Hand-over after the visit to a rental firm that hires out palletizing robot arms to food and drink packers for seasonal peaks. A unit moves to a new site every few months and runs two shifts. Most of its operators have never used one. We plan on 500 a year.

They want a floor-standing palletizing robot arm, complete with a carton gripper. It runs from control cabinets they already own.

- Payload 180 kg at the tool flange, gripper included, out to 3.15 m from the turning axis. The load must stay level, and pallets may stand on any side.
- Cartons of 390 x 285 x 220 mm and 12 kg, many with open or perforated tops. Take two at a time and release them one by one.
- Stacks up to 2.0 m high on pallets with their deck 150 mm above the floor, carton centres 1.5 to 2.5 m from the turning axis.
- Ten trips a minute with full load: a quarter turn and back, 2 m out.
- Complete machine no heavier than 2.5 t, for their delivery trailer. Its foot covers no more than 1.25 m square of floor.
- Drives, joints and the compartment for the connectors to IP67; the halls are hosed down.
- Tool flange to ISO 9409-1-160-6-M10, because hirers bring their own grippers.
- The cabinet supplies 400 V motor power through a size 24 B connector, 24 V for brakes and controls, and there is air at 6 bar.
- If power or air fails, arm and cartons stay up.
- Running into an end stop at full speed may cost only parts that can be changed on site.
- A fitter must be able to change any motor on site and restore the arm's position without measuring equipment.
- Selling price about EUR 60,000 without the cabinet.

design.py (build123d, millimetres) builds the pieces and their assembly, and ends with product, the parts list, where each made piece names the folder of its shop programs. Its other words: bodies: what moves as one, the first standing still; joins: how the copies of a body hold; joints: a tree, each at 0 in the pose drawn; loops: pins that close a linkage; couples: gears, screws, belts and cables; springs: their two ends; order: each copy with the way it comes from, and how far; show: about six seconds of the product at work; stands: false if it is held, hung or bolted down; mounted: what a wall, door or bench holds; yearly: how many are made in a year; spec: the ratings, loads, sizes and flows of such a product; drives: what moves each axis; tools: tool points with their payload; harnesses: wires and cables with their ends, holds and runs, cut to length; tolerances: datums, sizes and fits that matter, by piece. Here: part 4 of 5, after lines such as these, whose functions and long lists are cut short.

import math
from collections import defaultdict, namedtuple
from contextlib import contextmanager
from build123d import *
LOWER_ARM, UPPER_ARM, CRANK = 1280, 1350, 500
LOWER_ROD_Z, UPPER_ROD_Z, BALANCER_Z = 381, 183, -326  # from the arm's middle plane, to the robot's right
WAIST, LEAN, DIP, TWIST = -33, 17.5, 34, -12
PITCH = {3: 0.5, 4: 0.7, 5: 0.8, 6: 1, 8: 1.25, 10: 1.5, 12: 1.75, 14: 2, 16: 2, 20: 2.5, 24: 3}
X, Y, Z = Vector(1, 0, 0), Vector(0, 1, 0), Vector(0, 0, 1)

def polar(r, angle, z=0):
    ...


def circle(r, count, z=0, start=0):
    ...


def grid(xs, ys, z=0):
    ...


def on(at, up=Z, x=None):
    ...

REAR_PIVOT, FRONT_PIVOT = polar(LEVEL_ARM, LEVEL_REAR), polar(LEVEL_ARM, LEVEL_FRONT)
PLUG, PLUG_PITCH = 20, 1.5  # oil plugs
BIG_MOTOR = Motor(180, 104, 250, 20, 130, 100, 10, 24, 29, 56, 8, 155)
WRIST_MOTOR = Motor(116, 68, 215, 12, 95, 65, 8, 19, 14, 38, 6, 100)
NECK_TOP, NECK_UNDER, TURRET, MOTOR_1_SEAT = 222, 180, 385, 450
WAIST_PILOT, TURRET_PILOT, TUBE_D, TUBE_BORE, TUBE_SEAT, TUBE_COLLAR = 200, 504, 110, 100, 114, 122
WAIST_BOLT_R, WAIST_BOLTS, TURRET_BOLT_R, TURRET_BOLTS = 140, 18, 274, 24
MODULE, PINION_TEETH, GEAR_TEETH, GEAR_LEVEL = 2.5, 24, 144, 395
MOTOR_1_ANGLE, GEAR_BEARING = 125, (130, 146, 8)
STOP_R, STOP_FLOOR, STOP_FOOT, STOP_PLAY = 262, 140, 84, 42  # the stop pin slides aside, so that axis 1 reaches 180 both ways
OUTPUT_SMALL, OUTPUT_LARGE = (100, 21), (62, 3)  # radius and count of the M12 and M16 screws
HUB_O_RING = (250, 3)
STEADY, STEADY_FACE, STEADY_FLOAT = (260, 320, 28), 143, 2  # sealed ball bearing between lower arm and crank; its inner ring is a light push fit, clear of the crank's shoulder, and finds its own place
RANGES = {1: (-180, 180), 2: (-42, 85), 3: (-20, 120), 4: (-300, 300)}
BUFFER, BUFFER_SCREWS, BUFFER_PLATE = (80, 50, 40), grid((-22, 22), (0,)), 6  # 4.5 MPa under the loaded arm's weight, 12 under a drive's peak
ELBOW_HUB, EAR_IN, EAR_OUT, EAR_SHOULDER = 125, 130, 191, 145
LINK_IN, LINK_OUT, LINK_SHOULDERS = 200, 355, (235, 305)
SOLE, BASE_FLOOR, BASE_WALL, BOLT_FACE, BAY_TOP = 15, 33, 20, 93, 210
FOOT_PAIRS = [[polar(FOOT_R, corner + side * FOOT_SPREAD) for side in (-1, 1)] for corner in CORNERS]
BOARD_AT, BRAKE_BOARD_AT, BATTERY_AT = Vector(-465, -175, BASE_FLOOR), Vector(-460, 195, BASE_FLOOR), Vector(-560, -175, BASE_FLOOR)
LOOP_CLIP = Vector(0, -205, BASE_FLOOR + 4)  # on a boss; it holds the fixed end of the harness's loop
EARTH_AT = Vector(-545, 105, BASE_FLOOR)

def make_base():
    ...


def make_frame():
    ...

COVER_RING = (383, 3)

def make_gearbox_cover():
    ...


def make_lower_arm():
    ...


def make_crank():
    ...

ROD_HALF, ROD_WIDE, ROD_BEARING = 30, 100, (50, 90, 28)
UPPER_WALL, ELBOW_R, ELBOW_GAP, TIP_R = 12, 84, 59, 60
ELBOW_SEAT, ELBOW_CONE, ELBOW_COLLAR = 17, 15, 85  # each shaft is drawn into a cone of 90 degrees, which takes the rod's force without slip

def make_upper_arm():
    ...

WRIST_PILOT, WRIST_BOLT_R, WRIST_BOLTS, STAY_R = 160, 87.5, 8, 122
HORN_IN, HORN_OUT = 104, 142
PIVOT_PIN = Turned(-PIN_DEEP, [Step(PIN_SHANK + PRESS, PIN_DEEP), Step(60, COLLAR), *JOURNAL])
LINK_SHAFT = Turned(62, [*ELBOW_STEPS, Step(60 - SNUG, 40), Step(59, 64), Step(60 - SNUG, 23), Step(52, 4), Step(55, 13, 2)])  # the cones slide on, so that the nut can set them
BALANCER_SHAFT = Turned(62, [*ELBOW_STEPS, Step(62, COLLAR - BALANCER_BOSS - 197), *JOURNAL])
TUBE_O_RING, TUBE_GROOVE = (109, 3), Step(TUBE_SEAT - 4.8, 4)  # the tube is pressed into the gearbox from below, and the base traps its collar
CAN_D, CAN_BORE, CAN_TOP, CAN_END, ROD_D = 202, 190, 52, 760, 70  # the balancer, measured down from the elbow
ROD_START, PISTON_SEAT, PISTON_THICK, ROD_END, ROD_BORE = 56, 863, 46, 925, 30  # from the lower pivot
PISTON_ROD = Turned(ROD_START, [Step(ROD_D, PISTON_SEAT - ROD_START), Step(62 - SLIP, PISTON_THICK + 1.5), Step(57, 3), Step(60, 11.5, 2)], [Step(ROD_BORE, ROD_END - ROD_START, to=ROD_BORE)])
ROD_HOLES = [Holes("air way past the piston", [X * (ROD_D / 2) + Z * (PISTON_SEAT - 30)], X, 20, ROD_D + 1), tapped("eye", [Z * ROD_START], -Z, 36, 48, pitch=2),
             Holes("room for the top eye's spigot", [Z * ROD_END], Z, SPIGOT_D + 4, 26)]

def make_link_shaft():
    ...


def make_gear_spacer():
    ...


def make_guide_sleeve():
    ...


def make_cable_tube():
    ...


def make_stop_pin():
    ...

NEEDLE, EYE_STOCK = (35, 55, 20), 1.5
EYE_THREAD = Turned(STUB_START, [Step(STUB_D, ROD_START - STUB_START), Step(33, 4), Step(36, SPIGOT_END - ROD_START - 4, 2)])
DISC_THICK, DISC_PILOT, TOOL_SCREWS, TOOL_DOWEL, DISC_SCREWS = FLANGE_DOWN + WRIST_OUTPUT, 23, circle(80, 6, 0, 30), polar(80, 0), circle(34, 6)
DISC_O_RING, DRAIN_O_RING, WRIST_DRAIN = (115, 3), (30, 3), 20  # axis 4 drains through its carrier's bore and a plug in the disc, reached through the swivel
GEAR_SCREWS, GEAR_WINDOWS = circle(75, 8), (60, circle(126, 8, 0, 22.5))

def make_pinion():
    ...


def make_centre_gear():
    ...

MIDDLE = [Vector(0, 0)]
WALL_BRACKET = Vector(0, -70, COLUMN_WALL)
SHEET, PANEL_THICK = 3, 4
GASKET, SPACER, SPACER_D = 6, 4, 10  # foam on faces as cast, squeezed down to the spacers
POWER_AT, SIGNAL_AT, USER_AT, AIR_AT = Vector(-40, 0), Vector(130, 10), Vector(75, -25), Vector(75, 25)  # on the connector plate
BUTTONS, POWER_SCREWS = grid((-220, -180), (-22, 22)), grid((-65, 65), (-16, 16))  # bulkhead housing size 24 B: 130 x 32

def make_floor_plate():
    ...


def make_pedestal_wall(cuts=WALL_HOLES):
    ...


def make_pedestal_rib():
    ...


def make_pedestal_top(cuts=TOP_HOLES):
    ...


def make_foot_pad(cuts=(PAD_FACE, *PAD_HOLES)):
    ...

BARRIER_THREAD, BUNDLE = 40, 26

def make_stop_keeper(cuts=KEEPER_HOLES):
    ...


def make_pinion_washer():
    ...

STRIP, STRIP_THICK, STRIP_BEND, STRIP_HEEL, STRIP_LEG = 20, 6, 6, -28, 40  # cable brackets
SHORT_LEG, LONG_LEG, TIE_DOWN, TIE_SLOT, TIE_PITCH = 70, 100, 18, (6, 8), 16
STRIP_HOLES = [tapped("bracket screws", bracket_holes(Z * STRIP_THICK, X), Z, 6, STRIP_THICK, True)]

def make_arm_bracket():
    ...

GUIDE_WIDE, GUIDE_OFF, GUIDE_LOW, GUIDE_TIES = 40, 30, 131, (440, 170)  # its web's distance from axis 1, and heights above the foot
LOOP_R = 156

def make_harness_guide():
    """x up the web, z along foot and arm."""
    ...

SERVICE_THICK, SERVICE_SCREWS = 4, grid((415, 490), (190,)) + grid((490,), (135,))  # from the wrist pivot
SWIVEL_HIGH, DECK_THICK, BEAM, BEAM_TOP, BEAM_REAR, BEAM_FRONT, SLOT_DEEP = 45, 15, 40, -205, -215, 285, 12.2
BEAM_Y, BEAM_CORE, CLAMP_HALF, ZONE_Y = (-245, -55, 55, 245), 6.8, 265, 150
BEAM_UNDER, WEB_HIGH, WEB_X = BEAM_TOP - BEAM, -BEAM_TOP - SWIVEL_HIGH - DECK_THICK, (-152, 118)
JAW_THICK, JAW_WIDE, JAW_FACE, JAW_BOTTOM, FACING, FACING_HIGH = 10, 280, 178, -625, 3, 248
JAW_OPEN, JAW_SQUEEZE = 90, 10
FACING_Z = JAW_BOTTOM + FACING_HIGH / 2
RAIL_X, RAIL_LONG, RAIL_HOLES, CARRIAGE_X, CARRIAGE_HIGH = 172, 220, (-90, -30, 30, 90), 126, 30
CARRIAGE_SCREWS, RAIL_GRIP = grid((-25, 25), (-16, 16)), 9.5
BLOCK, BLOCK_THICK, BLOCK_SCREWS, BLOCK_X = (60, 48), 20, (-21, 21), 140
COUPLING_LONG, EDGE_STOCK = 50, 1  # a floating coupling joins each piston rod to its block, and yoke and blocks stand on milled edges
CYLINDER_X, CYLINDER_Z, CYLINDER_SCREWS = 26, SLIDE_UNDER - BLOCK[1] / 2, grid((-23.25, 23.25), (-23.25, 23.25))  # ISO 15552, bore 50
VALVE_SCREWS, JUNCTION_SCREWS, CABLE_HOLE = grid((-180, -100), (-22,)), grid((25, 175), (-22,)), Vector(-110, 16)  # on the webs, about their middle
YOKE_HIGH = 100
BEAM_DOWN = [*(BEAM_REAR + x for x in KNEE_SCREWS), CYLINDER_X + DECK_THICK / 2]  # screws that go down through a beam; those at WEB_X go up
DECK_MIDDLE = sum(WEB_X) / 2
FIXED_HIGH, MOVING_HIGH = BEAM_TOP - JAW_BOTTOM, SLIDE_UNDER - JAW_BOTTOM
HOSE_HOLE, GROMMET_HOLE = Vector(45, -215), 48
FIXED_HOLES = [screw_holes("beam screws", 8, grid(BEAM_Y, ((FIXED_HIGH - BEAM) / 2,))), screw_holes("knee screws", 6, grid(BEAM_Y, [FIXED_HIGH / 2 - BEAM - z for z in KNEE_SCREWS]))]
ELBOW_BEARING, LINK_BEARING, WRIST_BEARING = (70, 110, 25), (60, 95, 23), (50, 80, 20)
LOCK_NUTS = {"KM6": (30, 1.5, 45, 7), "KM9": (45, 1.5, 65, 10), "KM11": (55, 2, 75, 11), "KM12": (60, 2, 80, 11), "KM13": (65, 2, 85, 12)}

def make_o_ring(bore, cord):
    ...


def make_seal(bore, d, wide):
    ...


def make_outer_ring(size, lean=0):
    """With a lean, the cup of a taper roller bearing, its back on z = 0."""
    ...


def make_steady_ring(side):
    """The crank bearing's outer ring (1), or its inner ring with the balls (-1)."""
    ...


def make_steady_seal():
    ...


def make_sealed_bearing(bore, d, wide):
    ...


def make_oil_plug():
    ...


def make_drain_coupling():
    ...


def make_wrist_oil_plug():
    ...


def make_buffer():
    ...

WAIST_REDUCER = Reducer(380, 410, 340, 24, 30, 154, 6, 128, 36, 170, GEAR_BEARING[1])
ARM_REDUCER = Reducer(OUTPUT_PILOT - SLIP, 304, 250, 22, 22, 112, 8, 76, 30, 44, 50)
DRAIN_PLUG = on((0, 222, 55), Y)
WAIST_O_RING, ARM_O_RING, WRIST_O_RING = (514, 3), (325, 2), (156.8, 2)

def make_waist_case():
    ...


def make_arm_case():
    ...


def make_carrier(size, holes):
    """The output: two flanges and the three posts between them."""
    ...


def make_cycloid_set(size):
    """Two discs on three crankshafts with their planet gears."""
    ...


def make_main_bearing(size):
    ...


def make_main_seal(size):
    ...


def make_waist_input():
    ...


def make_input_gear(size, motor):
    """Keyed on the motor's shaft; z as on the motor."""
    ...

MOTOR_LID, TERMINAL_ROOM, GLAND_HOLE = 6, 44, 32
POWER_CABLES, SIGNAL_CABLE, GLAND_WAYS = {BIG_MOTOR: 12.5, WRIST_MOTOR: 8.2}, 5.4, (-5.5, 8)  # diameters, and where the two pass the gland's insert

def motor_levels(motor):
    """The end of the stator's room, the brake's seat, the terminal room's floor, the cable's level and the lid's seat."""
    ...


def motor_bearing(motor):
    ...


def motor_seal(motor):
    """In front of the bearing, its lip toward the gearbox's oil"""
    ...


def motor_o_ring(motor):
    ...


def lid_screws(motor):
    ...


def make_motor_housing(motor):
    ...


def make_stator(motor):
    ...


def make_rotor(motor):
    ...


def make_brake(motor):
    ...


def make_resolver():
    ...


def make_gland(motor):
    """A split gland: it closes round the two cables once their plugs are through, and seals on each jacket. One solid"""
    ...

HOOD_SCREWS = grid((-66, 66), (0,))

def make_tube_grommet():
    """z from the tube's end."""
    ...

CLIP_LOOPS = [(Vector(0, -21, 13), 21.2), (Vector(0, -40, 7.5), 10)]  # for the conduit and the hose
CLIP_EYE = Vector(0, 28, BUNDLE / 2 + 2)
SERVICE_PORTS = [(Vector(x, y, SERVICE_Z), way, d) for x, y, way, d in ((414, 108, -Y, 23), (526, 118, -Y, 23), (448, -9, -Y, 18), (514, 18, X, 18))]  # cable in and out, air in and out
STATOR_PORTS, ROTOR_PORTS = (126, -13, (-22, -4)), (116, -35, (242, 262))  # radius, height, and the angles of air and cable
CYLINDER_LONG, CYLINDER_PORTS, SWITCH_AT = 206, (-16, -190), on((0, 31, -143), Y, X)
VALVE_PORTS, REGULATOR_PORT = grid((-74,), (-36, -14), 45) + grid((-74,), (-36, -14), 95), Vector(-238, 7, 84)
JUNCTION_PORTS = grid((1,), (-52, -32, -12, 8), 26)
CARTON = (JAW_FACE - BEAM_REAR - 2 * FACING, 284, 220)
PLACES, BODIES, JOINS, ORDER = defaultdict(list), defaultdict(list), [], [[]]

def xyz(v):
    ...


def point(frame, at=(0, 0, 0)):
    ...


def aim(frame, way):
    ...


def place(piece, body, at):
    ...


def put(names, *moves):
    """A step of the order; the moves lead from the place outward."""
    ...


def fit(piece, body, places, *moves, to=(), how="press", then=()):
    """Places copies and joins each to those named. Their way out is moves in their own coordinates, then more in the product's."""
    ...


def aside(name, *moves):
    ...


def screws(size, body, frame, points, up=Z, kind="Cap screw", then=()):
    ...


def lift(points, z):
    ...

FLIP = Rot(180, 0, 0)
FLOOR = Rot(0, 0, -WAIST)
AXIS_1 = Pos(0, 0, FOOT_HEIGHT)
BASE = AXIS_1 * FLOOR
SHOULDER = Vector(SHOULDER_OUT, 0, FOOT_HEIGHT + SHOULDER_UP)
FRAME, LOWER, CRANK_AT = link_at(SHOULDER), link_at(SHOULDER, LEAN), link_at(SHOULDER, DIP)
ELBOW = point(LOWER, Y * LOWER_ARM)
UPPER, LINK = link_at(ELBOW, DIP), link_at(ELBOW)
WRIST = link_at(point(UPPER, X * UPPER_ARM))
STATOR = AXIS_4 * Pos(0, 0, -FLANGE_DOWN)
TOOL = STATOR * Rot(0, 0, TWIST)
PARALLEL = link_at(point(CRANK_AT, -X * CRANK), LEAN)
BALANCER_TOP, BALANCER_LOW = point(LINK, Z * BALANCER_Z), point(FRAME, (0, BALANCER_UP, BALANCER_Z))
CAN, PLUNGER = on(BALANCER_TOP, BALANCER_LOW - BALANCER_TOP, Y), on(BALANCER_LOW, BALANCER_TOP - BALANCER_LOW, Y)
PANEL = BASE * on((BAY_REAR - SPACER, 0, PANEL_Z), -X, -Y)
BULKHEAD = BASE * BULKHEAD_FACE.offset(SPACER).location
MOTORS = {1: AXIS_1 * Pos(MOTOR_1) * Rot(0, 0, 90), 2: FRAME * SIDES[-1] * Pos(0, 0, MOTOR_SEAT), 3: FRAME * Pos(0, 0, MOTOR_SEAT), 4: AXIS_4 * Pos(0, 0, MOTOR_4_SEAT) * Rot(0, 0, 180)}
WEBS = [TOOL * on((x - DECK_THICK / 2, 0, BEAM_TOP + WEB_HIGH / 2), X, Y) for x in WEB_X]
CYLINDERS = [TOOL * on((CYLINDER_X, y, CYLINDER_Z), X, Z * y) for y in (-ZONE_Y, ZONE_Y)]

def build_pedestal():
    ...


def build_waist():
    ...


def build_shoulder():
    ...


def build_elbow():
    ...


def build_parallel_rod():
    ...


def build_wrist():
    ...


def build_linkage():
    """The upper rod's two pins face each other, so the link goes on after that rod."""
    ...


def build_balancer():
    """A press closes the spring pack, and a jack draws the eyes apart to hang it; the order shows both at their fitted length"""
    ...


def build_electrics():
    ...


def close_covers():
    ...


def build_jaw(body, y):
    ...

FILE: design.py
def build_clamp():
    beams = [TOOL * Pos(0, y, BEAM_TOP - BEAM / 2) for y in BEAM_Y]
    fit("Stay pin", "wrist", STATOR * Pos(-STAY_R, 0, -2), -Z * 40, to=["Wrist housing-1"])
    put([place("Swivel rotor", "tool", TOOL), place("Swivel stator", "wrist", STATOR)], -Z * 30)
    screws("M6x20", "wrist", STATOR, [Vector(-STAY_R, 0, -14)], -Z)
    with aside("clamp", -Z * 40):
        fit("Cylinder yoke", "tool", TOOL * on((CYLINDER_X, 0, BEAM_UNDER - YOKE_HIGH / 2), X, Y))
        fit("Clamp beam", "tool", beams, Z * 30)
        screws("M6x40", "tool", TOOL, grid(BEAM_DOWN[2:], BEAM_Y, BEAM_TOP - SLOT_DEEP))
        for x in RAIL_HOLES:
            fit("Slot nut", "tool", [TOOL * Pos(RAIL_X + x, y, BEAM_UNDER) for y in BEAM_Y], X * (130 - x))
        for web, piece, holes in zip(WEBS, ("Valve terminal", "Junction box"), (VALVE_SCREWS, JUNCTION_SCREWS)):
            with aside(f"web with {piece.lower()}", Z * 30):
                fit("Clamp web", "tool", web)
                fit(piece, "tool", web * Pos(0, 0, DECK_THICK), Z * 30)
                screws("M6x25", "tool", web, holes, -Z)
        screws("M6x40", "tool", TOOL, grid(WEB_X, BEAM_Y, BEAM_UNDER + SLOT_DEEP), -Z)
        fit("Jaw knee", "tool", [TOOL * on((BEAM_REAR, y - DECK_THICK / 2, BEAM_UNDER), Y, X) for y in BEAM_Y], Y * 30)
        screws("M6x40", "tool", TOOL, grid(BEAM_DOWN[:2], BEAM_Y, BEAM_TOP - SLOT_DEEP))
        fit("Clamp deck", "tool", TOOL * Pos(DECK_MIDDLE, 0, -SWIVEL_HIGH - DECK_THICK), Z * 30)
        screws("M6x25", "tool", TOOL, grid(WEB_X, BEAM_Y, -SWIVEL_HIGH))
        for at, wall in ((TOOL * Pos(HOSE_HOLE - Z * (SWIVEL_HIGH + DECK_THICK)), "Clamp deck-1"), (WEBS[1] * Pos(CABLE_HOLE), "Clamp web-2")):
            fit("Grommet", "tool", at, Z * 22, to=[wall], how="snap")
        for y, body in zip(BEAM_Y, ("near jaw", "near jaw", "far jaw", "far jaw")):
            rail = TOOL * Pos(RAIL_X, y, BEAM_UNDER) * FLIP
            put([place("Rail", "tool", rail), place("Carriage", body, rail * Pos(CARRIAGE_X - RAIL_X, 0))], -Z * 30)
            heads = grid(RAIL_HOLES, (0,), RAIL_GRIP)
            screws("M5x20", "tool", rail, heads[:2])
            ORDER[-1][-1]["aside"] = {BODIES[body][-1]: xyz(aim(TOOL, X * 70))}
            screws("M5x20", "tool", rail, heads[2:])
        fit("Beam cap", "tool", [beam * on(X * BEAM_FRONT, X, Y) for beam in beams], Z * 20)
        JOINS.extend([f"Beam cap-{k}", f"Clamp beam-{k}", "press"] for k in (1, 2, 3, 4))
        for body, y, at in zip(("near jaw", "far jaw"), (-ZONE_Y, ZONE_Y), CYLINDERS):
            with aside(f"{body} cylinder", aim(at, -Z * 120)):
                put([place("Cylinder body", "tool", at), place("Cylinder rod", body, at * Pos(0, 0, JAW_SQUEEZE)), place("Cylinder switch", "tool", at * SWITCH_AT)])
                fit("Rod nut", body, at * Pos(0, 0, BLOCK_X - COUPLING_LONG - CYLINDER_X - 8), Z * 40)
            screws("M8x30", "tool", at, lift(CYLINDER_SCREWS, DECK_THICK))
            fit("Rod coupling", body, at * Pos(0, 0, BLOCK_X - COUPLING_LONG - CYLINDER_X), Z * 20)
            fit("Push-in fitting", "tool", [at * on((0, 32.5, z), Y) for z in CYLINDER_PORTS], Z * 12)
            build_jaw(body, y)
        jaw = TOOL * on((BEAM_REAR, 0, JAW_BOTTOM + FIXED_HIGH / 2), -X, -Y)
        with aside("fixed jaw", aim(jaw, Z * 50)):
            fit("Jaw facing", "tool", [TOOL * on((BEAM_REAR, y, FACING_Z), X, Y) for y in (-ZONE_Y, ZONE_Y)], Z * 20, to=fit("Fixed jaw", "tool", jaw), how="glue")
        screws("M8x25", "tool", jaw, FIXED_HOLES[0].points)
        screws("M6x20", "tool", jaw, FIXED_HOLES[1].points)
    screws("M10x80", "tool", TOOL, lift(TOOL_SCREWS, -SWIVEL_HIGH - DECK_THICK), -Z)


build_pedestal()
with aside("robot", Z * 60):
    build_waist()
    build_shoulder()
    build_elbow()
    build_parallel_rod()
    build_wrist()
    build_linkage()
    build_balancer()
    build_electrics()
    EARTH_SCREW, = screws("M6x12", "base", BASE, [EARTH_AT + Z * 1.5])
    close_covers()
for pair in FOOT_PAIRS:
    aslant = [aim(BASE, Y * pair[0].Y)]
    fit("Foot washer", "base", [BASE * Pos(p) for p in lift(pair, BOLT_FACE)], Z * 150, then=aslant)
    screws("M24x140", "base", BASE, lift(pair, BOLT_FACE + 4), kind="Foot bolt", then=[Z * 20, *aslant])
fit("Power hood", "base", PANEL * Pos(POWER_AT + Z * (PANEL_THICK + 28)), Z * 30)
screws("M6x20", "base", PLACES["Power hood"][0], lift(HOOD_SCREWS, 10))
fit("Round plug", "base", [PANEL * Pos(p + Z * (PANEL_THICK + 22)) for p in (SIGNAL_AT, USER_AT)], Z * 20)
fit("Cable bracket", "base", PLACES["Pedestal wall"][2] * Pos(WALL_BRACKET), Z * 30)
screws("M6x12", "base", PLACES["Cable bracket"][-1], STRIP_HOLES[0].points)
build_clamp()
fit("Carton", "tool", [TOOL * Pos((JAW_FACE + BEAM_REAR) / 2, y, -435) for y in (-ZONE_Y, ZONE_Y)], -Z * 200)


# ---------------------------------------------------------------- list of pieces
WHITE, STEEL, BLACK = "white paint", "ground steel", "blackened steel"
MADE = [
    ("ductile iron", WHITE, "Base, Frame, Gearbox cover, Lower arm, Crank, Parallel rod, Upper arm"),
    ("aluminium A356", WHITE, "Link, Wrist housing"),
    ("mild steel S235", WHITE, "Floor plate, Pedestal wall, Pedestal rib, Pedestal top, Bottom plate, Fork cover"),
    ("structural steel S355", WHITE, "Rod eye, Balancer eye, Lower rod tube, Upper rod tube, Balancer tube, Balancer head, Balancer foot"),
    ("structural steel S355", "chrome", "Piston rod"),
    ("mild steel S235", "dark grey paint", "Foot pad, Bay lid"),
    ("mild steel S235", "zinc steel", "Connector plate, Bulkhead plate, Harness guide, Button guard, Cable bracket, Arm bracket, Service bracket, Pinion washer, Support washer, Piston washer"),
    ("alloy steel 42CrMo4", "steel", "Pivot pin, Link shaft, Balancer shaft, Wrist shaft"),
    ("alloy steel 42CrMo4", WHITE, "Fork pin, Stop keeper"),
    ("steel C45", "steel", "Elbow ring, Link ring, Gear spacer, Wrist sleeve, Fork sleeve, Guide sleeve, Cable tube, Piston"),
    ("alloy steel 42CrMo4", BLACK, "Stop pin"),
    ("steel C45", BLACK, "Turning disc"),
    ("case-hardening steel 16MnCr5", STEEL, "Pinion, Centre gear"),
    ("acetal (POM)", "black plastic", "Eye thrust washer, Fork thrust washer, Piston ring, Glide disc"),
    ("spring steel", BLACK, "Outer spring, Inner spring"),
    ("rubber NBR", "black rubber", "Jaw facing"),
    ("foam", "black rubber", "Lid gasket, Connector gasket, Bulkhead gasket"),  # closed-cell EPDM
    ("aluminium 6061-T6", "anodised aluminium", "Clamp deck, Clamp web, Cylinder yoke, Jaw knee, Rod block, Jaw slide, Fixed jaw"),
    ("aluminium 6061-T6", "grey paint", "Moving jaw"),
    ("aluminium 6063-T6", "anodised aluminium", "Clamp beam"),
    ("FR4", "green plastic", "Measurement board, Brake release board"),
]


def threads(d, points, z0, z1, pitch=0, male=False, frame=Location()):
    return [{"male": male, "d": d, "pitch": pitch or PITCH[d], "from": xyz(point(frame, (p.X, p.Y, z0))), "to": xyz(point(frame, (p.X, p.Y, z1)))} for p in points]


def bought(name, material, finish, grams, *tapped_holes):
    return {"bought": name, "material": material, "finish": finish, "grams": grams, **({"threads": sum(tapped_holes, [])} if tapped_holes else {})}


def reducer_pieces(name, sold_as, kilograms, holes, gear_threads=()):
    parts = (("case", "ductile iron", WHITE, ()), ("carrier", "steel C45", STEEL, [threads(d, points, 0, deep) for points, d, deep in holes]), ("cycloid set", "bearing steel 100Cr6", STEEL, ()),
             ("main bearing", "bearing steel 100Cr6", STEEL, ()), ("seal", "rubber FKM", "black rubber", ()), ("input gear", "case-hardening steel 16MnCr5", STEEL, gear_threads),
             ("input bearing", "bearing steel 100Cr6", STEEL, ()))
    return {f"{name} reducer {part}": bought(sold_as, material, finish, 1000 * kg, *cut) for (part, material, finish, cut), kg in zip(parts, kilograms)}


def motor_pieces(name, motor, sold_as, kilograms):
    cable, lid = motor_levels(motor)[3:]
    parts = (("housing", "aluminium", WHITE, [threads(4, lid_screws(motor), lid, lid - 12), threads(GLAND_HOLE, MIDDLE, 0, 8, 1.5, frame=on((0, -motor.square / 2, cable), Y))]),
             ("stator", "electrical steel M270-35A", "copper", ()), ("rotor", "steel C45", STEEL, [threads(motor.key, MIDDLE, -motor.reach, 22 - motor.reach)]),
             ("bearing", "bearing steel 100Cr6", STEEL, ()), ("brake", "steel C45", BLACK, ()), ("resolver", "electrical steel M270-35A", "steel", ()), ("seal", "rubber FKM", "black rubber", ()))
    return {**{f"{name} {part}": bought(sold_as, material, finish, 1000 * kg, *cut) for (part, material, finish, cut), kg in zip(parts, kilograms)},
            f"{name} lid": bought(f"terminal lid with gasket, frame size {motor.square}", "aluminium", WHITE, 1000 * kilograms[-1]),
            f"{name} gland": bought(f"split cable gland M32x1.5, IP68, with a two-hole insert for {POWER_CABLES[motor]} and {SIGNAL_CABLE} across", "PC", "grey plastic", 35, threads(GLAND_HOLE, MIDDLE, 0, -8, 1.5, True)),
            f"{name} O-ring": {"bought": "ORING %gx%g" % motor_o_ring(motor)}}


WAIST_TAPS = [(circle(WAIST_BOLT_R, WAIST_BOLTS), 16, 34)]
ARM_TAPS = [(circle(*OUTPUT_SMALL), 12, 24), (circle(*OUTPUT_LARGE), 16, 34)]
WRIST_TAPS = [(DISC_SCREWS, 14, 20)]
BEARINGS = {"Crank bearing": ("sealed deep groove ball bearing 61852-2RS, greased for life, static rating 160 kN", STEADY, 4400), "Elbow bearing": ("taper roller bearing 32014", ELBOW_BEARING, 840),
            "Link bearing": ("taper roller bearing 32012", LINK_BEARING, 590), "Wrist bearing": ("taper roller bearing 32010", WRIST_BEARING, 370),
            "Rod bearing": ("sealed spherical roller bearing BS2-2210", ROD_BEARING, 700), "Needle bearing": ("aligning needle roller bearing PNA", NEEDLE, 180)}
SEALS = {"Tube seal": (TUBE_D, 130, 12), "Elbow inner seal": (ELBOW_COLLAR, 100, 9), "Elbow outer seal": (85, 110, 12), "Link seal": (80, 100, 10), "Wrist seal": (60, 80, 8), "Eye seal": (45, 55, 4)}
CAPS = {"Link cap": (100, 12), "Wrist cap": (80, 15), "Eye cap": (55, 10)}
SWIVEL = "rotary feed-through ISO 9409-1-160 with slip ring, 1 air way, 8 circuits 2 A"
CONNECTOR = "heavy-duty connector size 24 B, modular, 16 poles 40 A 830 V and 6 poles 16 A: panel socket and hood, locked by screws"
CYLINDER = "ISO air cylinder 50 x 100 with reed switch 24 V, at 6 bar 1178 N out and 990 N in"
RAIL = f"profile rail 20, {RAIL_LONG} long, with long carriage HSR20LR, 23.9 kN, 360 N m"
STANDARDS = {"Cap screw": "ISO4762", "Button screw": "ISO7380", "Countersunk screw": "ISO10642", "Set screw": "ISO4026", "Foot bolt": "ISO4017"}
PIECES = {
    **{name: {"folder": name.lower().replace(" ", "_"), "material": material, "finish": finish} for material, finish, names in MADE for name in names.split(", ")},
    **{name: {"bought": name.replace(kind, standard), "finish": BLACK if kind == "Foot bolt" else "zinc steel"} for name in PLACES for kind, standard in STANDARDS.items() if name.startswith(kind)},
    # The waist reducer is built to the robot maker's drawing of its case. Its input gear and two bearings come with it and are listed as its parts
    **reducer_pieces("Waist", "hollow cycloidal reducer RV-500C, ratio 37.38, 4900 N m, its case to order with turret ring, stop lug and drain", (100, 48, 32, 6, 0.5, 3, 0.15), WAIST_TAPS, [threads(6, GEAR_SCREWS, GEAR_LEVEL - NECK_TOP, GEAR_LEVEL - NECK_TOP - 14)]),
    **reducer_pieces("Arm", "cycloidal reducer RV-450E, ratio 171, 4410 N m", (19, 25, 15, 3, 0.2, 0.3), ARM_TAPS),
    **reducer_pieces("Wrist", "cycloidal reducer RV-40E, ratio 81, 412 N m", (3.1, 3.1, 2, 0.45, 0.05, 0.15), WRIST_TAPS),
    **motor_pieces("Motor", BIG_MOTOR, "AC servo motor 400 V 14 kW in duty S3, 25 A, 30 N m (peak 75), 5000 rpm, 73 V per 1000 rpm, with 24 V brake, resolver, PTC and shaft seal", (5, 12.5, 6, 0.2, 3.3, 0.2, 0.006, 0.45)),
    **motor_pieces("Wrist motor", WRIST_MOTOR, "AC servo motor 400 V 2.8 kW in duty S3, 5 A, 6.5 N m (peak 18), 4500 rpm, 79 V per 1000 rpm, with 24 V brake, resolver, PTC and shaft seal", (1.9, 3.6, 1.9, 0.08, 1.2, 0.2, 0.005, 0.2)),
    **{f"{name} {ring} ring": bought("%s, %d x %d x %d" % (kind, *size), "bearing steel 100Cr6", STEEL, share * grams) for name, (kind, size, grams) in BEARINGS.items() for ring, share in (("outer", 0.4), ("inner", 0.6))},
    "Crank bearing seal": bought("%s, %d x %d x %d" % (BEARINGS["Crank bearing"][0], *STEADY), "rubber NBR", "black rubber", 30),
    **{name: bought("rotary shaft seal %d x %d x %d, type A, nbr" % size, "rubber", "black rubber", round((size[1] ** 2 - size[0] ** 2) * size[2] / 600)) for name, size in SEALS.items()},
    **{name: bought("sealing cap VK %d x %d, NBR on a steel core" % size, "rubber NBR", WHITE, round(size[0] ** 2 / 80)) for name, size in CAPS.items()},
    **{f"Lock nut {name}": bought(f"bearing lock nut {name}, M{d}x{pitch}", "steel C45", BLACK, round((outer ** 2 - d ** 2) * thick / 175), threads(d, MIDDLE, 0, thick, pitch))
       for name, (d, pitch, outer, thick) in LOCK_NUTS.items()},
    **{f"{name} O-ring": {"bought": "ORING %gx%g" % size} for name, size in (("Waist", WAIST_O_RING), ("Arm reducer", ARM_O_RING), ("Wrist reducer", WRIST_O_RING), ("Cover", COVER_RING),
                                                                          ("Hub", HUB_O_RING), ("Disc", DISC_O_RING), ("Drain", DRAIN_O_RING), ("Tube", TUBE_O_RING))},
    "Foot washer": {"bought": "ISO7089 M24", "finish": BLACK},
    "Cross pin": {"bought": "ISO2338 10x24"},
    "Stay pin": bought("dowel pin ISO8735 10 x 110, tapped M6", "steel", STEEL, 65, threads(6, MIDDLE, 0, 14)),
    "Oil plug": bought("magnetic screw plug DIN908 M20x1.5 with sealing ring", "steel", WHITE, 42, threads(PLUG, MIDDLE, 0, -14, PLUG_PITCH, True)),
    "Drain coupling": bought("self-closing oil drain coupling M20x1.5 with sealing ring and cap", "steel", WHITE, 130, threads(PLUG, MIDDLE, 0, -14, PLUG_PITCH, True)),
    **{name: bought("magnetic screw plug DIN908 M10x1 with sealing ring", "steel", WHITE, 7, threads(10, MIDDLE, 0, -8, 1, True)) for name in ("Wrist oil plug", "Drain plug")},
    "Buffer": bought("polyurethane block buffer %d x %d x %d, 90 Shore A, on a steel plate" % BUFFER, "TPU", "grey plastic", 320),
    "Rod bush": bought("wrapped plain bush 70 x 75 x 40, PTFE lined", "steel", "bronze", 175),
    "Gasket spacer": bought(f"spacer sleeve 6.4 x {SPACER_D} x {SPACER}", "steel", "zinc steel", 1.5),
    "Grommet": bought(f"cable grommet for a hole of {GROMMET_HOLE} in a wall of {DECK_THICK}", "rubber EPDM", "black rubber", 14),
    "Tube grommet": bought(f"edge grommet for a tube of bore {TUBE_BORE}", "rubber NBR", "black rubber", 26),
    "Barrier gland": bought("barrier cable gland M40x1.5, IP68, resin filled, with sealing ring", "brass", "nickel", 190, threads(BARRIER_THREAD, MIDDLE, 0, -12, 1.5, True)),
    "Gland nut": bought("panel nut M40x1.5", "brass", "nickel", 24, threads(BARRIER_THREAD, MIDDLE, 0, 5, 1.5)),
    "Standoff": bought("hexagon standoff M4 x 12, male and female", "brass", "nickel", 4, threads(4, MIDDLE, 0, -8, male=True), threads(4, MIDDLE, 12, 3)),
    "Battery": bought("lithium primary battery pack 7.2 V 17 Ah with fuse and three-pole lead", "ABS", "blue plastic", 230),
    "Power socket": bought(CONNECTOR, "aluminium", "grey paint", 320, threads(6, HOOD_SCREWS, 28, 14)),
    "Power hood": bought(CONNECTOR, "aluminium", "grey paint", 420),
    "Round socket": bought("M23 panel socket, 12 poles", "brass", "nickel", 55, threads(20, MIDDLE, 0, -14, 1.5, True), threads(23, MIDDLE, 22, 8, 1, True)),
    "Round plug": bought("M23 cable plug, 12 poles", "brass", "nickel", 95, threads(23, MIDDLE, -12, 0, 1)),
    "Socket nut": bought("panel nut M20x1.5", "brass", "nickel", 7, threads(20, MIDDLE, 0, 4, 1.5)),
    "Bulkhead union": bought("push-in bulkhead union for hose 10, M20x1.5", "brass", "nickel", 55, threads(20, MIDDLE, 0, -20, 1.5, True)),
    "Brake button": bought("panel push button 16 mm, momentary, 24 V 3 A, IP67", "stainless steel 304", "stainless steel", 16, threads(16, MIDDLE, 0, -14, 1, True)),
    "Button nut": bought("panel nut M16x1", "brass", "nickel", 3, threads(16, MIDDLE, 0, 3, 1)),
    "Twin clip": bought("twin P-clip for conduit 21 and hose 10", "PA6", "black plastic", 7),
    "Loop clip": bought(f"rubber-lined P-clip DIN3016, {BUNDLE} x 15", "steel", "black rubber", 22),
    "Service box": bought("die-cast connection box IP67 with two M23 sockets and an air way", "aluminium", "grey paint", 1100, threads(6, SERVICE_SCREWS, HORN_IN, HORN_IN + 15)),
    "Swivel rotor": bought(SWIVEL, "aluminium", "anodised aluminium", 3000),
    "Swivel stator": bought(SWIVEL, "aluminium", "dark grey paint", 900),
    "Cylinder body": bought(CYLINDER, "aluminium", "anodised aluminium", 1135, threads(8, CYLINDER_SCREWS, 0, -18), *(threads(13.16, MIDDLE, 0, 10, 1.337, frame=on((0, 32.5, z), -Y)) for z in CYLINDER_PORTS)),
    "Cylinder rod": bought(CYLINDER, "chromed steel C45", "chrome", 615, threads(16, MIDDLE, 37, 69, 1.5, True)),
    "Rod nut": {"bought": "ISO4035 M16x1.5"},
    "Rod coupling": bought("floating coupling M16x1.5 for an air cylinder of bore 50, takes 1 of offset and 5 degrees", "steel", BLACK, 300,
                           threads(16, MIDDLE, 0, 18, 1.5), threads(16, MIDDLE, COUPLING_LONG, COUPLING_LONG + BLOCK_THICK, 1.5, True)),
    "Push-in fitting": bought("push-in fitting G1/4 for hose 8", "brass", "nickel", 17, threads(13.16, MIDDLE, 0, -7, 1.337, True)),
    "Cylinder switch": bought(CYLINDER, "PA6", "black plastic", 10),
    "Rail": bought(RAIL, "bearing steel", STEEL, round(2.3 * RAIL_LONG)),
    "Carriage": bought(RAIL, "bearing steel", STEEL, 350, threads(5, CARRIAGE_SCREWS, CARRIAGE_HIGH, CARRIAGE_HIGH - 8)),
    "Slot nut": bought("slot nut M5 for slot 8", "steel", "zinc steel", 13, threads(5, MIDDLE, 3.3, 10.5)),
    "Beam cap": bought("end cap for profile 40 x 40", "PA6", "black plastic", 5),
    "Valve terminal": bought("valve terminal, two 5/2 valves 24 V 2 W that clamp without power, non-return valve, pressure switch and filter regulator", "aluminium", "grey paint", 1600, threads(6, VALVE_SCREWS, 0, 14)),
    "Junction box": bought("junction box IP65 with terminals and four M12 sockets", "ABS", "#efe6d2 plastic", 350, threads(6, JUNCTION_SCREWS, 0, 14)),
    "Carton": {**bought("filled carton %d x %d x %d" % CARTON, "card", "#c8955f paint", 12000), "prop": True},
}


def cut_threads(shape, frame=Location()):
    z = shape.start
    for step in shape.outside:
        yield from threads(step.d, MIDDLE * bool(step.pitch), z, z + step.long, step.pitch, True, frame)
        z += step.long


PIECES["Link shaft"]["threads"], PIECES["Balancer shaft"]["threads"] = list(cut_threads(LINK_SHAFT)), list(cut_threads(BALANCER_SHAFT))
PIECES["Pivot pin"]["threads"], PIECES["Balancer eye"]["threads"] = list(cut_threads(PIVOT_PIN)), list(cut_threads(EYE_THREAD, Plane.YZ.location))
PIECES["Piston rod"]["threads"] = [*cut_threads(PISTON_ROD), *threads(36, MIDDLE, ROD_START, ROD_START + ROD_HOLES[1].thread, 2)]
PIECES["Cap screw M8x35"]["finish"] = PIECES["Cap screw M10x35"]["finish"] = WHITE  # painted over with covers and motors
PIECES["Rod block"]["threads"] = threads(16, MIDDLE, 0, BLOCK_THICK, 1.5)
PIECES["Waist reducer case"]["threads"] = threads(10, MIDDLE, 0, -12, 1, frame=DRAIN_PLUG)
PIECES["Upper arm"]["threads"] = [thread for side in (1, -1) for thread in threads(36, MIDDLE, side * (ELBOW_HUB - ELBOW_SEAT), side * ELBOW_GAP, 2)]


# ---------------------------------------------------------------- motion
POSE = {1: WAIST, 2: LEAN, 3: DIP, 4: TWIST}
WAIST_RATIO, ARM_RATIO, WRIST_RATIO = 37.38, 171, 81


def hinge(name, body, moves, at, axis=Y, **more):
    return {"name": name, "type": "hinge", "on": body, "moves": moves, "at": xyz(at), "axis": xyz(axis), **more}


def slide(name, body, moves, at, axis, travel, **more):
    return {**hinge(name, body, moves, at, axis, range=travel, **more), "type": "slide"}


def main_axis(n, body, moves, at, axis, **more):
    return hinge(f"axis {n}", body, moves, at, axis, range=[end - POSE[n] for end in RANGES[n]], **more)


def loop(first, second, at):
    return {"between": [first, second], "at": xyz(at), "axis": xyz(Y)}


def reach(seconds, *angles):
    return {"move": {f"axis {n}": angle - POSE[n] for n, angle in enumerate(angles, 1)}, "seconds": seconds}


JOINTS = [
    main_axis(1, "base", "frame", AXIS_1.position, Z),
    main_axis(2, "frame", "lower arm", SHOULDER, Y, after={"axis 3": 22 - DIP}),
    main_axis(3, "frame", "crank", SHOULDER, Y, after={"axis 2": 50 - LEAN}),
    hinge("elbow", "lower arm", "upper arm", ELBOW),
    hinge("crank pin", "crank", "parallel rod", PARALLEL.position),
    hinge("link pivot", "upper arm", "link", point(LINK, Z * LINK_SHOULDERS[0])),
    hinge("lower rod pivot", "frame", "lower rod", point(FRAME, REAR_PIVOT + Z * LOWER_ROD_Z)),
    hinge("wrist pivot", "upper arm", "wrist", WRIST.position),
    hinge("upper rod pivot", "link", "upper rod", point(LINK, FRONT_PIVOT + Z * UPPER_ROD_Z)),
    hinge("balancer pivot", "upper arm", "balancer", BALANCER_TOP),
    slide("balancer stroke", "balancer", "balancer rod", point(CAN, Z * CAN_END), aim(CAN, Z), [-17, 266]),
    main_axis(4, "wrist", "tool", TOOL.position, Z),
    *(slide(body, "tool", body, at.position, aim(TOOL, X), [-JAW_SQUEEZE, JAW_OPEN]) for body, at in zip(("near jaw", "far jaw"), CYLINDERS)),
    slide("stop pin", "base", "stop pin", point(BASE, (-STOP_R, 0, STOP_FLOOR)), aim(BASE, Y), [-STOP_PLAY, STOP_PLAY], holds_by="load"),  # nothing holds it but its weight: the lug on the reducer pushes it to either end
    hinge("centre gear", "frame", "centre gear", point(AXIS_1, Z * GEAR_LEVEL), Z),
    *(hinge(f"rotor {n}", "wrist" if n == 4 else "frame", f"rotor {n}", at.position, Y if n in (2, 3) else Z) for n, at in MOTORS.items()),
]
LOOPS = [loop("parallel rod", "upper arm", point(UPPER, -X * CRANK)), loop("lower rod", "link", point(LINK, REAR_PIVOT + Z * LOWER_ROD_Z)),
         loop("upper rod", "wrist", point(WRIST, FRONT_PIVOT + Z * UPPER_ROD_Z)), loop("balancer rod", "frame", BALANCER_LOW)]
COUPLES = [
    {"follows": "centre gear", "drive": "axis 1", "ratio": -WAIST_RATIO, "between": ["Waist reducer input gear-1", "Waist reducer cycloid set-1"], "unit": True},
    {"follows": "rotor 1", "drive": "centre gear", "ratio": -GEAR_TEETH / PINION_TEETH, "between": ["Pinion-1", "Centre gear-1"]},
    *({"follows": f"rotor {n}", "drive": f"axis {n}", "ratio": ARM_RATIO, "between": [f"Arm reducer input gear-{n - 1}", f"Arm reducer cycloid set-{n - 1}"], "unit": True} for n in (2, 3)),
    {"follows": "rotor 4", "drive": "axis 4", "ratio": WRIST_RATIO, "between": ["Wrist reducer input gear-1", "Wrist reducer cycloid set-1"], "unit": True},
]
# At their worst reach, weight and 180 kg (clamp included) ask 4000 N m of axis 2, or 7100 without the balancer, and 3200 of axis 3.
# The peak is for short ramps and stops. The controller keeps each cycle's rms torque within the rated one, and a PTC guards each motor:
# with 180 kg, axis 1 swings 90 degrees out and back every 4 s at a reach of 2 m, and every 7 s at full reach.
# At 130 degrees a second motor 1 turns at 4860 rpm, against 355 V, and gives 13.9 kW at rated torque; motors 2 and 3 turn at 3705 rpm.
DRIVES = [  # motor x ratio x 0.8, or the reducer's rating where that is less; the jaws close as the rods draw in
    *({"joint": f"axis {n}", "by": [f"Motor stator-{n}", f"Motor rotor-{n}"], "rated": rated, "peak": peak, "speed": 130, "brake": True} for n, rated, peak in ((1, 4900, 12250), (2, 4100, 10250), (3, 4100, 10250))),
    {"joint": "axis 4", "by": ["Wrist motor stator-1", "Wrist motor rotor-1"], "rated": 412, "peak": 1029, "speed": 300, "brake": True},
    *({"joint": jaw, "by": [f"Cylinder body-{n}", f"Cylinder rod-{n}"], "rated": 990, "peak": 990, "speed": 300} for n, jaw in enumerate(("near jaw", "far jaw"), 1)),
]


# ---------------------------------------------------------------- wiring
# The controller stands in a cabinet of its own, with the four drives, their contactors and the emergency stop that cuts them.
# Rails, all from the cabinet:
#   motor power  400 V, 25 A (peak 63) for each of axes 1 to 3 on AWG10, 5 A (peak 14) for axis 4 on 0.75 mm2: power socket, "Arm"
#   brakes       24 V 2.5 A: power socket, "Brake supply", brake release board (fuse 4 A, four buttons), "Arm"; they close without power
#   measurement  24 V 0.2 A and RS-485: signal socket, "Measurement link", measurement board, and through "Arm" the four resolvers and PTCs
#   tool         24 V 0.5 A, two valve outputs, three inputs, and air at 6 bar: user socket and union, "Arm", service box, swivel, junction box
# The battery, 7.2 V, keeps the turn counters on the measurement board.
def end(copy, by, frame, at, out, row=X, **more):
    return {"on": copy, "by": by, "at": xyz(point(frame, at)), "out": xyz(aim(frame, out)), "row": xyz(aim(frame, row)), **more}


def hold(frame, at, along, **more):
    return {"at": xyz(point(frame, at)), "along": xyz(aim(frame, along)), **more}


def tie(piece, n, high, bundle):
    return hold(PLACES[piece][n - 1], (STRIP_LEG - bundle / 2, 0, high - TIE_DOWN), Y, tie=f"{piece}-{n}")


def via(frame, *points):
    return [xyz(point(frame, at)) for at in points]


def covered(cover, *run):
    return {"via": list(run), "cover": cover}


DIN_COLOURS = ("white", "brown", "green", "yellow", "grey", "pink", "blue", "red", "black")
M12_COLOURS = ("brown", "white", "blue", "black", "grey")


def cable(kind, d, first, second, nets, amps, colours=DIN_COLOURS):
    """Nets stand in the order of the pins; None leaves a pin free."""
    cores = [[net, str(pin), str(pin), "green-yellow" if net == "PE" else colour, amps] for pin, (net, colour) in enumerate(zip(nets, colours), 1) if net]
    return {"kind": kind, "d": d, "from": first, "to": second, "cores": cores}


def hose(d, first="a", second="b"):
    return {"kind": "blue PU hose", "d": d, "from": first, "to": second}


def lead(name, a, b, long, points, *cables, wires=(), **more):
    """A harness of one run."""
    return {"name": name, "ends": {"a": a, "b": b}, "runs": [covered("twisted", "a", long, *points, "b") if len(wires) > 1 else ["a", long, *points, "b"]],
            "wires": [[net, f"a.{pin}", f"b.{pin}", size, amps] for pin, net, size, amps in wires], "cables": list(cables), **more}


def header(board, ref):
    return {"board": f"{board} board-1", "ref": ref}


INSIDE = {"after": EARTH_SCREW}
# M12 plugs to IEC 60947-5-2: 1 is +24 V, 3 is 0 V, 4 the first signal, 2 the second; with eight poles 2 is +24 V and 7 is 0 V
TOOL_NETS = ["VALVE1", "+24V_TOOL", "VALVE2", "PRESSURE", "SHUT1", "SHUT2", "0V_TOOL", "PE"]
VALVE_NETS = ["+24V_TOOL", "VALVE2", "0V_TOOL", "VALVE1", "PRESSURE"]
SOCKET_BACK = Z * (PANEL_THICK - 14)


LOOP_TURN, LOOP_LONG, LOOP_POINTS = 720, 1790, 24  # degrees with axis 1 at zero


def waist_loop():
    """Two turns round axis 1, from the clip on the floor up to the guide's arm. They wind and unwind like a clock spring,
    between mean radii of 114 and 190, so that the bundle takes the turning by bending."""
    start, top = LOOP_CLIP + CLIP_EYE, GUIDE_LOW - BUNDLE / 2
    shares = [k / LOOP_POINTS for k in range(1, LOOP_POINTS)]
    return via(BASE, *(polar(-start.Y + (LOOP_R + start.Y) * min(1, 2 * share), (LOOP_TURN + WAIST) * share - 90, start.Z + (top - start.Z) * share) for share in shares))

def arm_harness():
    """Motor power passes axis 1 as single wires in a sleeve. From the deck on, each motor has two jacketed, screened cables."""
    ends = {"power": end("Power socket-1", "ferrule", PANEL, POWER_AT + SOCKET_BACK - Y * 8, -Z, pitch=6),
            "user": end("Round socket-2", "solder", PANEL, USER_AT + SOCKET_BACK, -Z, pitch=2.2), "air": end("Bulkhead union-1", "fitting", PANEL, AIR_AT + Z * (PANEL_THICK - 20), -Z),
            "brakes": header("Brake release", "J3"),
            "tool": end("Service box-1", "M23 12", WRIST, SERVICE_PORTS[0][0], -Y), "tool air": end("Service box-1", "fitting", WRIST, SERVICE_PORTS[2][0], -Y)}
    holds = {name: tie("Cable bracket", n, SHORT_LEG, bundle) for n, (name, bundle) in enumerate((("bay", 28), ("deck", 28), ("left", 18), ("right", 18)), 1)}
    holds |= {name: tie("Arm bracket", n, LONG_LEG, 20) for n, name in enumerate(("shoulder", "lower arm", "elbow", "tip"), 1)}
    holds |= {name: hold(PLACES["Twin clip"][0], centre, X, by="Twin clip-1") for name, (centre, _) in zip(("conduit clip", "hose clip"), CLIP_LOOPS)}
    holds["fan"] = hold(BASE, BOARD_AT + (1, 46, 112), Z)
    holds["bulkhead"] = hold(BULKHEAD, -Z * 10, Z, by="Barrier gland-1")
    holds["loop"] = hold(BASE, LOOP_CLIP + CLIP_EYE, X, by="Loop clip-1")
    holds["guide arm"] = hold(AXIS_1, (0, -LOOP_R, GUIDE_LOW - BUNDLE / 2), X, tie="Harness guide-1")
    holds |= {name: hold(AXIS_1, (0, BUNDLE / 2 - GUIDE_OFF, z), Z, tie="Harness guide-1") for name, z in zip(("guide top", "guide foot"), GUIDE_TIES)}
    jackets = {1: ((150, 135, 535), (-1, 1, 0.4)), 2: ((215, 32, 497), (1, 0.9, 0)), 3: ((215, -32, 497), (1, -0.9, 0)), 4: ((255, 0, 520), (1, 0, 0.4))}
    wires, cables, tails = [], [cable("8x0.5 robot cable", 7.6, "user", "tool", TOOL_NETS, 0.5), hose(10, "air", "tool air")], []
    for n, at in MOTORS.items():
        name, copy, motor, plug, size, amps = ("Wrist motor", 1, WRIST_MOTOR, "Mini-Fit 2x3", "0.75 mm2", 5) if n == 4 else ("Motor", n, BIG_MOTOR, "Powerpole 2x3", "AWG10", 25)
        level = motor_levels(motor)[3]
        for socket, by, x, way, inside in zip(("motor", "signal"), (plug, "Micro-Fit 2x5"), (-13, 12), GLAND_WAYS, (84, 90) if n == 4 else (138, 150)):
            ends[f"{socket} {n}"] = end(f"{name} housing-{copy}", by, at, (x, motor.stator / 2 - 22, level), -Y)
            holds[f"{socket} gland {n}"] = hold(at, (way, -motor.square / 2 - 8, level), Y, by=f"{name} gland-{copy}")
            tails.append([f"fork {n}", 71, f"{socket} gland {n}", inside, f"{socket} {n}"])
        holds[f"fork {n}"] = hold(at, (0, -motor.square / 2 - 78, level), Y)
        ends[f"jacket {n}"] = hold(AXIS_1, *jackets[n], by="strip", body="frame")
        ends[f"resolver {n}"] = {**header("Measurement", f"J{n + 2}"), "keyed": "axis number on plug and board"}
        tails.append(["fan", 100 if n in (1, 4) else 90, f"resolver {n}"])
        leads = [*((f"{phase}{n}", f"power.{4 * n - 3 + k}", size, colour, amps) for k, (phase, colour) in enumerate(zip("UVW", ("brown", "black", "grey")))),
                 ("PE", f"power.{4 * n}", size, "green-yellow", 0),  # with the motor cable's screen, at both its ends
                 (f"BRAKE{n}", f"brakes.{n}", "0.5 mm2", "red", 0.7), ("0V_BRAKE", f"brakes.{n + 4}", "0.5 mm2", "blue", 0.7)]
        wires += [[net, start, f"jacket {n}.{pin}", f"{gauge} PTFE flex 600 V {colour}", load] for pin, (net, start, gauge, colour, load) in enumerate(leads, 1)]
        cables.append({"kind": f"6x{0.75 if n == 4 else 5.3} PTFE screened robot cable 600 V", "d": POWER_CABLES[motor], "from": f"jacket {n}", "to": f"motor {n}",
                       "cores": [[net, str(pin), str(pin), f"{colour} {gauge}", load] for pin, (net, _, gauge, colour, load) in enumerate(leads, 1)]})
        cables.append(cable("9x0.25 screened robot cable, four twisted pairs and drain", SIGNAL_CABLE, f"resolver {n}", f"signal {n}",  # the drain wire earths the screen through the board's PE strip and standoffs
                            ["PE", "EXCITE", "GND", f"SIN{n}", f"SIN{n}_N", f"COS{n}", f"COS{n}_N", f"PTC{n}", "GND"], 0.03))
    runs = [
        covered("ties", "power", 208, "bay"), ["user", 204, "bay"], ["air", 208, "bay"],
        covered("ties", "brakes", 375, *via(BASE, (-440, 180, 120), (-490, 90, 160), (-490, 0, 120)), "bay"),
        covered("ties", "fan", 260, *via(BASE, (-480, -100, 185), (-505, -55, 155), (-480, -30, 102)), "bay"),
        ["bay", 48, "bulkhead"],
        covered("sleeve", "bulkhead", 418, *via(BASE, (-280, -48, 66), (-200, -102, 48), (-100, -162, 50)), "loop", LOOP_LONG, *waist_loop(), "guide arm"),
        covered("sleeve", "guide arm", 295, *via(AXIS_1, (62, -134, 114), (86, -78, 110), (58, -28, 111), (12, -17, 135)), "guide foot", 270, "guide top",
                160, *via(AXIS_1, (18, -17, 481), (70, -22, 497)), "deck"),
        covered("white sleeve", "deck", 205, *via(AXIS_1, (195, 50, 520)), "jacket 1", 225, *via(AXIS_1, (98, 172, 570), (98, 172, 645)), "fork 1"),
        *(covered("sleeve", "deck", 102, f"jacket {n}", 137, name) for n, name in ((2, "left"), (3, "right"))),
        *(covered("white sleeve", name, 530, *via(AXIS_1, (280, side * 290, 508), (292, side * 460, 510), (300, side * 575, 580)), f"fork {n}") for side, name, n in ((1, "left", 2), (-1, "right", 3))),
        covered("sleeve", "deck", 138, "jacket 4"),
        covered("ties", "jacket 4", 680, *via(FRAME, (70, -170, 0)), *via(LOWER, (115, 20, -10), (145, 160, -30)), "shoulder"),
        covered("ties", "shoulder", 518, "lower arm"),
        covered("ties", "lower arm", 1005, *via(LOWER, (60, 1050, -15), (-10, 1250, 0)), *via(UPPER, (30, 120, 0), (190, 205, 5)), "elbow"),
        covered("ties", "elbow", 805, *via(UPPER, (560, 165, 0), (900, 100, 0)), "tip"),
        covered("white sleeve", "tip", 625, *via(UPPER, (1240, 92, -15)), *via(WRIST, (70, 138, -90), (170, 103, -180), (245, 82, -165)), "fork 4"),
        covered("conduit 17", "tip", 795, *via(UPPER, (1225, 30, 5), (1268, -50, 15)), *via(WRIST, (-23, -80, 40), (70, -155, 100), (179, -190, 150), (270, -155, 157)), "conduit clip", 185, "tool"),
        ["tip", 815, *via(UPPER, (1215, 20, -20), (1255, -58, -10)), *via(WRIST, (-30, -95, 25), (65, -172, 90), (182, -208, 145), (285, -168, 152)), "hose clip", 168, "tool air"],
    ]
    return {"name": "Arm", **INSIDE, "ends": ends, "holds": holds, "runs": runs + tails, "wires": wires, "cables": cables}


def bay_harnesses():
    buttons = {f"button {n}": end(f"Brake button-{n}", "solder", PANEL, at + Z * (PANEL_THICK - 26), -Z, pitch=6) for n, at in enumerate(BUTTONS, 1)}
    return [
        lead("Brake supply", end("Power socket-1", "ferrule", PANEL, POWER_AT + SOCKET_BACK + (-20, 10), -Z, pitch=5.5), header("Brake release", "J1"), 325, via(BASE, (-560, 90, 165), (-490, 215, 150)),
             wires=[(1, "+24V_BRAKE", "0.75 mm2 red", 2.5), (2, "BRAKES_OFF", "0.75 mm2 orange", 2.5), (3, "0V_BRAKE", "0.75 mm2 blue", 1.3), (4, "0V_BRAKE", "0.75 mm2 blue", 1.3)], **INSIDE),
        lead("Earth", end("Power socket-1", "ferrule", PANEL, POWER_AT + SOCKET_BACK + (-48, 10), -Z), end(EARTH_SCREW, "ring M6", BASE, EARTH_AT, Y, Z), 185, via(BASE, (-570, 115, 115), (-548, 155, 65)),
             wires=[(1, "PE", "6 mm2 flex green-yellow", 0)], **INSIDE),
        lead("Measurement link", end("Round socket-1", "solder", PANEL, SIGNAL_AT + SOCKET_BACK, -Z, pitch=3.5), header("Measurement", "J1"), 150, via(BASE, (-535, -138, 115)),
             wires=[(1, "+24V", "AWG22 red", 0.2), (2, "GND", "AWG22 black", 0.2), (3, "RS485_A", "AWG22 green", 0.03), (4, "RS485_B", "AWG22 yellow", 0.03)], **INSIDE),
        lead("Battery lead", end("Battery-1", "lead", BASE, BATTERY_AT + (0, -22, 64), Z), header("Measurement", "J2"), 130, via(BASE, (-535, -204, 125)),
             wires=[(1, "BATTERY", "AWG24 red", 0.01), (3, "GND", "AWG24 black", 0.01)], **INSIDE),
        {"name": "Brake buttons", **INSIDE, "ends": {"board": header("Brake release", "J2"), **buttons}, "holds": {"fan": hold(BASE, (-535, 200, 118), X)},
         "runs": [covered("ties", "board", 95, *via(BASE, (-498, 196, 100)), "fan"), *(["fan", 80, name] for name in buttons)],
         "wires": [[net, f"board.{2 * n - 2 + pin}", f"button {n}.{pin}", f"AWG22 {colour}", 0.7] for n in MOTORS for pin, net, colour in ((1, "+24V_FUSED", "red"), (2, f"RELEASE{n}", "orange"))]},
    ]


def floor_cables():
    ends = {"power": end("Power socket-1", "heavy-duty", PANEL, POWER_AT + (0, -48, PANEL_THICK + 68), -Y, drawn="Power hood-1", amps=40),
            **{name: end(f"Round socket-{n}", "M23 12", PANEL, at + Z * (PANEL_THICK + 74), Z, drawn=f"Round plug-{n}", keyed="insert turned by 80 degrees") for n, name, at in ((1, "signal", SIGNAL_AT), (2, "user", USER_AT))},
            "air": end("Bulkhead union-1", "fitting", PANEL, AIR_AT + Z * (PANEL_THICK + 18), Z, after="@robot"),
            "cabinet": {"by": "open", "at": xyz(point(FLOOR, (-820, 130, 22))), "out": xyz(aim(FLOOR, X))}}
    runs = [["power", 770, *via(FLOOR, (-690, 35, 900), (-620, 30, 740), (-480, 26, 600)), "wall"],
            ["signal", 985, *via(FLOOR, (-790, -125, 1090), (-821, -100, 980), (-678, -40, 738), (-470, 10, 580)), "wall"],
            ["user", 855, *via(FLOOR, (-750, -70, 1040), (-730, -40, 900), (-630, -5, 745), (-475, 20, 610)), "wall"],
            ["air", 930, *via(FLOOR, (-720, -50, 1120), (-740, -10, 1000), (-665, 5, 800), (-465, 40, 620)), "wall"],
            covered("ties", "wall", 695, *via(FLOOR, (-470, 60, 200), (-620, 120, 50)), "cabinet")]
    cables = [{"kind": "screened motor and brake cable, 21 cores", "d": 26, "from": "power", "to": "cabinet", "amps": 25},
              {"kind": "grey screened signal cable, two pairs", "d": 11, "from": "signal", "to": "cabinet", "amps": 0.2},
              {"kind": "control cable, 8 cores", "d": 9, "from": "user", "to": "cabinet", "amps": 0.5}, hose(10, "air", "cabinet")]
    return {"name": "Floor cables", "ends": ends, "holds": {"wall": tie("Cable bracket", 5, SHORT_LEG, 38)}, "runs": runs, "cables": cables}


def tool_harnesses():
    def swivel(part, by, k):
        frame, (r, z, angles) = (STATOR, STATOR_PORTS) if part == "stator" else (TOOL, ROTOR_PORTS)
        return end(f"Swivel {part}-1", by, frame, polar(r, angles[k], z), polar(1, angles[k]), Z)

    def junction(by, k):
        return end("Junction box-1", by, PLACES["Junction box"][0], JUNCTION_PORTS[k], -X, Y, keyed="number on plug and box")

    valves, tool_cable = PLACES["Valve terminal"][0], cable("8x0.5 robot cable", 7.6, "a", "b", TOOL_NETS, 0.5)
    leads = [
        lead("Swivel cable", end("Service box-1", "M23 12", WRIST, SERVICE_PORTS[1][0], -Y, keyed="pins here, sockets on the inlet"), swivel("stator", "M12 8", 1), 440,
             via(WRIST, (560, -60, 90), (570, -170, 45), (510, -248, 20)), tool_cable),
        lead("Swivel hose", end("Service box-1", "fitting", WRIST, SERVICE_PORTS[3][0], X, Y), swivel("stator", "fitting", 0), 480, via(WRIST, (572, -35, 132), (580, -151, 130), (490, -240, 95)), hose(10)),
        lead("Clamp cable", swivel("rotor", "M12 8", 1), junction("M12 8", 3), 360, via(TOOL, (0, -200, -32), (48, -205, -62), (60, -150, -105), (118, -118, -108), (152, -80, -118)), tool_cable),
        lead("Clamp hose", swivel("rotor", "fitting", 0) | {"after": "Swivel stator-1"}, end("Valve terminal-1", "fitting", valves, REGULATOR_PORT, Z), 385,
             via(TOOL, (-75, -175, -37), (-20, -228, -35), (42, -226, -55), (20, -236, -118)), hose(8)),
        lead("Valve cable", junction("M12 5", 2), end("Valve terminal-1", "M12 5", valves, (-90, -25, 18), X, Y), 445, via(TOOL, (152, -75, -132), (118, -102, -110), (30, -40, -110), (-80, 20, -125)),
             cable("5x0.34 cable", 5.2, "a", "b", VALVE_NETS, 0.2, M12_COLOURS)),
    ]
    for n, (side, at) in enumerate(zip((-1, 1), CYLINDERS), 1):
        leads.append(lead(f"Switch lead {n}", end(f"Cylinder switch-{n}", "lead", at * SWITCH_AT, (0, -15, 2.5), -Y), junction("M12 4", n - 1), 470,
                          via(TOOL, (-50, side * 90, -280), (0, side * 22, -240), (50, side * 10 - 70, -160), (118, side * 6 - 110, -126), (148, side * 6 - 85, side * 8 - 155)),
                          cable("3x0.14 cable", 2.9, "a", "b", ["+24V_TOOL", None, "0V_TOOL", f"SHUT{n}"], 0.02, M12_COLOURS)))
        for k, (room, z) in enumerate(zip(("front", "rear"), CYLINDER_PORTS)):
            leads.append(lead(f"Cylinder hose {n} {room}", end("Valve terminal-1", "fitting", valves, VALVE_PORTS[1 + n - 2 * k], X, Y), end(f"Push-in fitting-{2 * n - 1 + k}", "fitting", at, (0, 51, z), Y), 240 + 20 * n,
                              via(TOOL, (-25 - 100 * k, side * 12, -230), (CYLINDER_X + z + 10 * k, side * 45, CYLINDER_Z)), hose(8), after=f"Push-in fitting-{2 * n}"))
    return leads


HARNESSES = [arm_harness(), *bay_harnesses(), floor_cables(), *tool_harnesses()]


def copies(name, shape):
    return [at * shape for at in PLACES[name]]


if __name__ == "__main__":
    assembly = Compound(children=[
        *copies("Floor plate", make_floor_plate()),  # Floor plate
        *copies("Pedestal wall", make_pedestal_wall()),  # Pedestal wall
        *copies("Pedestal rib", make_pedestal_rib()),  # Pedestal rib
        *copies("Pedestal top", make_pedestal_top()),  # Pedestal top
        *copies("Foot pad", make_foot_pad()),  # Foot pad
        *copies("Guide sleeve", make_guide_sleeve()),  # Guide sleeve
        *copies("Base", make_base()),  # Base
        *copies("Stop pin", make_stop_pin()),  # Stop pin
        *copies("Stop keeper", make_stop_keeper()),  # Stop keeper
        *copies("Waist reducer case", make_waist_case()),  # Waist reducer case
        *copies("Waist reducer carrier", make_carrier(WAIST_REDUCER, WAIST_TAPS)),  # Waist reducer carrier
        *copies("Waist reducer cycloid set", make_cycloid_set(WAIST_REDUCER)),  # Waist reducer cycloid set
        *copies("Waist reducer main bearing", make_main_bearing(WAIST_REDUCER)),  # Waist reducer main bearing
        *copies("Waist reducer seal", make_main_seal(WAIST_REDUCER)),  # Waist reducer seal
        *copies("Waist reducer input bearing", make_sealed_bearing(*GEAR_BEARING)),  # Waist reducer input bearing
        *copies("Waist reducer input gear", make_waist_input()),  # Waist reducer input gear
        *copies("Centre gear", make_centre_gear()),  # Centre gear
        *copies("Gear spacer", make_gear_spacer()),  # Gear spacer
        *copies("Cable tube", make_cable_tube()),  # Cable tube
        *copies("Drain plug", make_wrist_oil_plug()),  # Drain plug
        *copies("Waist O-ring", make_o_ring(*WAIST_O_RING)),  # Waist O-ring
        *copies("Frame", make_frame()),  # Frame
        *copies("Tube seal", make_seal(*SEALS["Tube seal"])),  # Tube seal
        *copies("Tube grommet", make_tube_grommet()),  # Tube grommet
        *copies("Harness guide", make_harness_guide()),  # Harness guide
        *copies("Motor housing", make_motor_housing(BIG_MOTOR)),  # Motor housing
        *copies("Motor stator", make_stator(BIG_MOTOR)),  # Motor stator
        *copies("Motor rotor", make_rotor(BIG_MOTOR)),  # Motor rotor
        *copies("Motor bearing", make_sealed_bearing(*motor_bearing(BIG_MOTOR))),  # Motor bearing
        *copies("Motor brake", make_brake(BIG_MOTOR)),  # Motor brake
        *copies("Motor resolver", make_resolver()),  # Motor resolver
        *copies("Motor seal", make_seal(*motor_seal(BIG_MOTOR))),  # Motor seal
        *copies("Motor O-ring", make_o_ring(*motor_o_ring(BIG_MOTOR))),  # Motor O-ring
        *copies("Motor gland", make_gland(BIG_MOTOR)),  # Motor gland
        *copies("Pinion", make_pinion()),  # Pinion
        *copies("Pinion washer", make_pinion_washer()),  # Pinion washer
        *copies("Oil plug", make_oil_plug()),  # Oil plug
        *copies("Drain coupling", make_drain_coupling()),  # Drain coupling
        *copies("Arm reducer case", make_arm_case()),  # Arm reducer case
        *copies("Arm reducer carrier", make_carrier(ARM_REDUCER, ARM_TAPS)),  # Arm reducer carrier
        *copies("Arm reducer cycloid set", make_cycloid_set(ARM_REDUCER)),  # Arm reducer cycloid set
        *copies("Arm reducer main bearing", make_main_bearing(ARM_REDUCER)),  # Arm reducer main bearing
        *copies("Arm reducer seal", make_main_seal(ARM_REDUCER)),  # Arm reducer seal
        *copies("Arm reducer O-ring", make_o_ring(*ARM_O_RING)),  # Arm reducer O-ring
        *copies("Lower arm", make_lower_arm()),  # Lower arm
        *copies("Arm bracket", make_arm_bracket()),  # Arm bracket
        *copies("Crank bearing outer ring", make_steady_ring(1)),  # Crank bearing outer ring
        *copies("Crank bearing inner ring", make_steady_ring(-1)),  # Crank bearing inner ring
        *copies("Crank bearing seal", make_steady_seal()),  # Crank bearing seal
        *copies("Crank", make_crank()),  # Crank
        *copies("Buffer", make_buffer()),  # Buffer
        *copies("Gearbox cover", make_gearbox_cover()),  # Gearbox cover
        *copies("Cover O-ring", make_o_ring(*COVER_RING)),  # Cover O-ring
        *copies("Hub O-ring", make_o_ring(*HUB_O_RING)),  # Hub O-ring
        *copies("Disc O-ring", make_o_ring(*DISC_O_RING)),  # Disc O-ring
        *copies("Drain O-ring", make_o_ring(*DRAIN_O_RING)),  # Drain O-ring
        *copies("Tube O-ring", make_o_ring(*TUBE_O_RING)),  # Tube O-ring
        *copies("Arm reducer input gear", make_input_gear(ARM_REDUCER, BIG_MOTOR)),  # Arm reducer input gear
        *copies("Upper arm", make_upper_arm()),  # Upper arm
        *copies("Elbow inner seal", make_seal(*SEALS["Elbow inner seal"])),  # Elbow inner seal
        *copies("Link shaft", make_link_shaft()),  # Link shaft
        *copies("Elbow bearing outer ring", make_outer_ring(ELBOW_BEARING, 15)),  # Elbow bearing outer ring
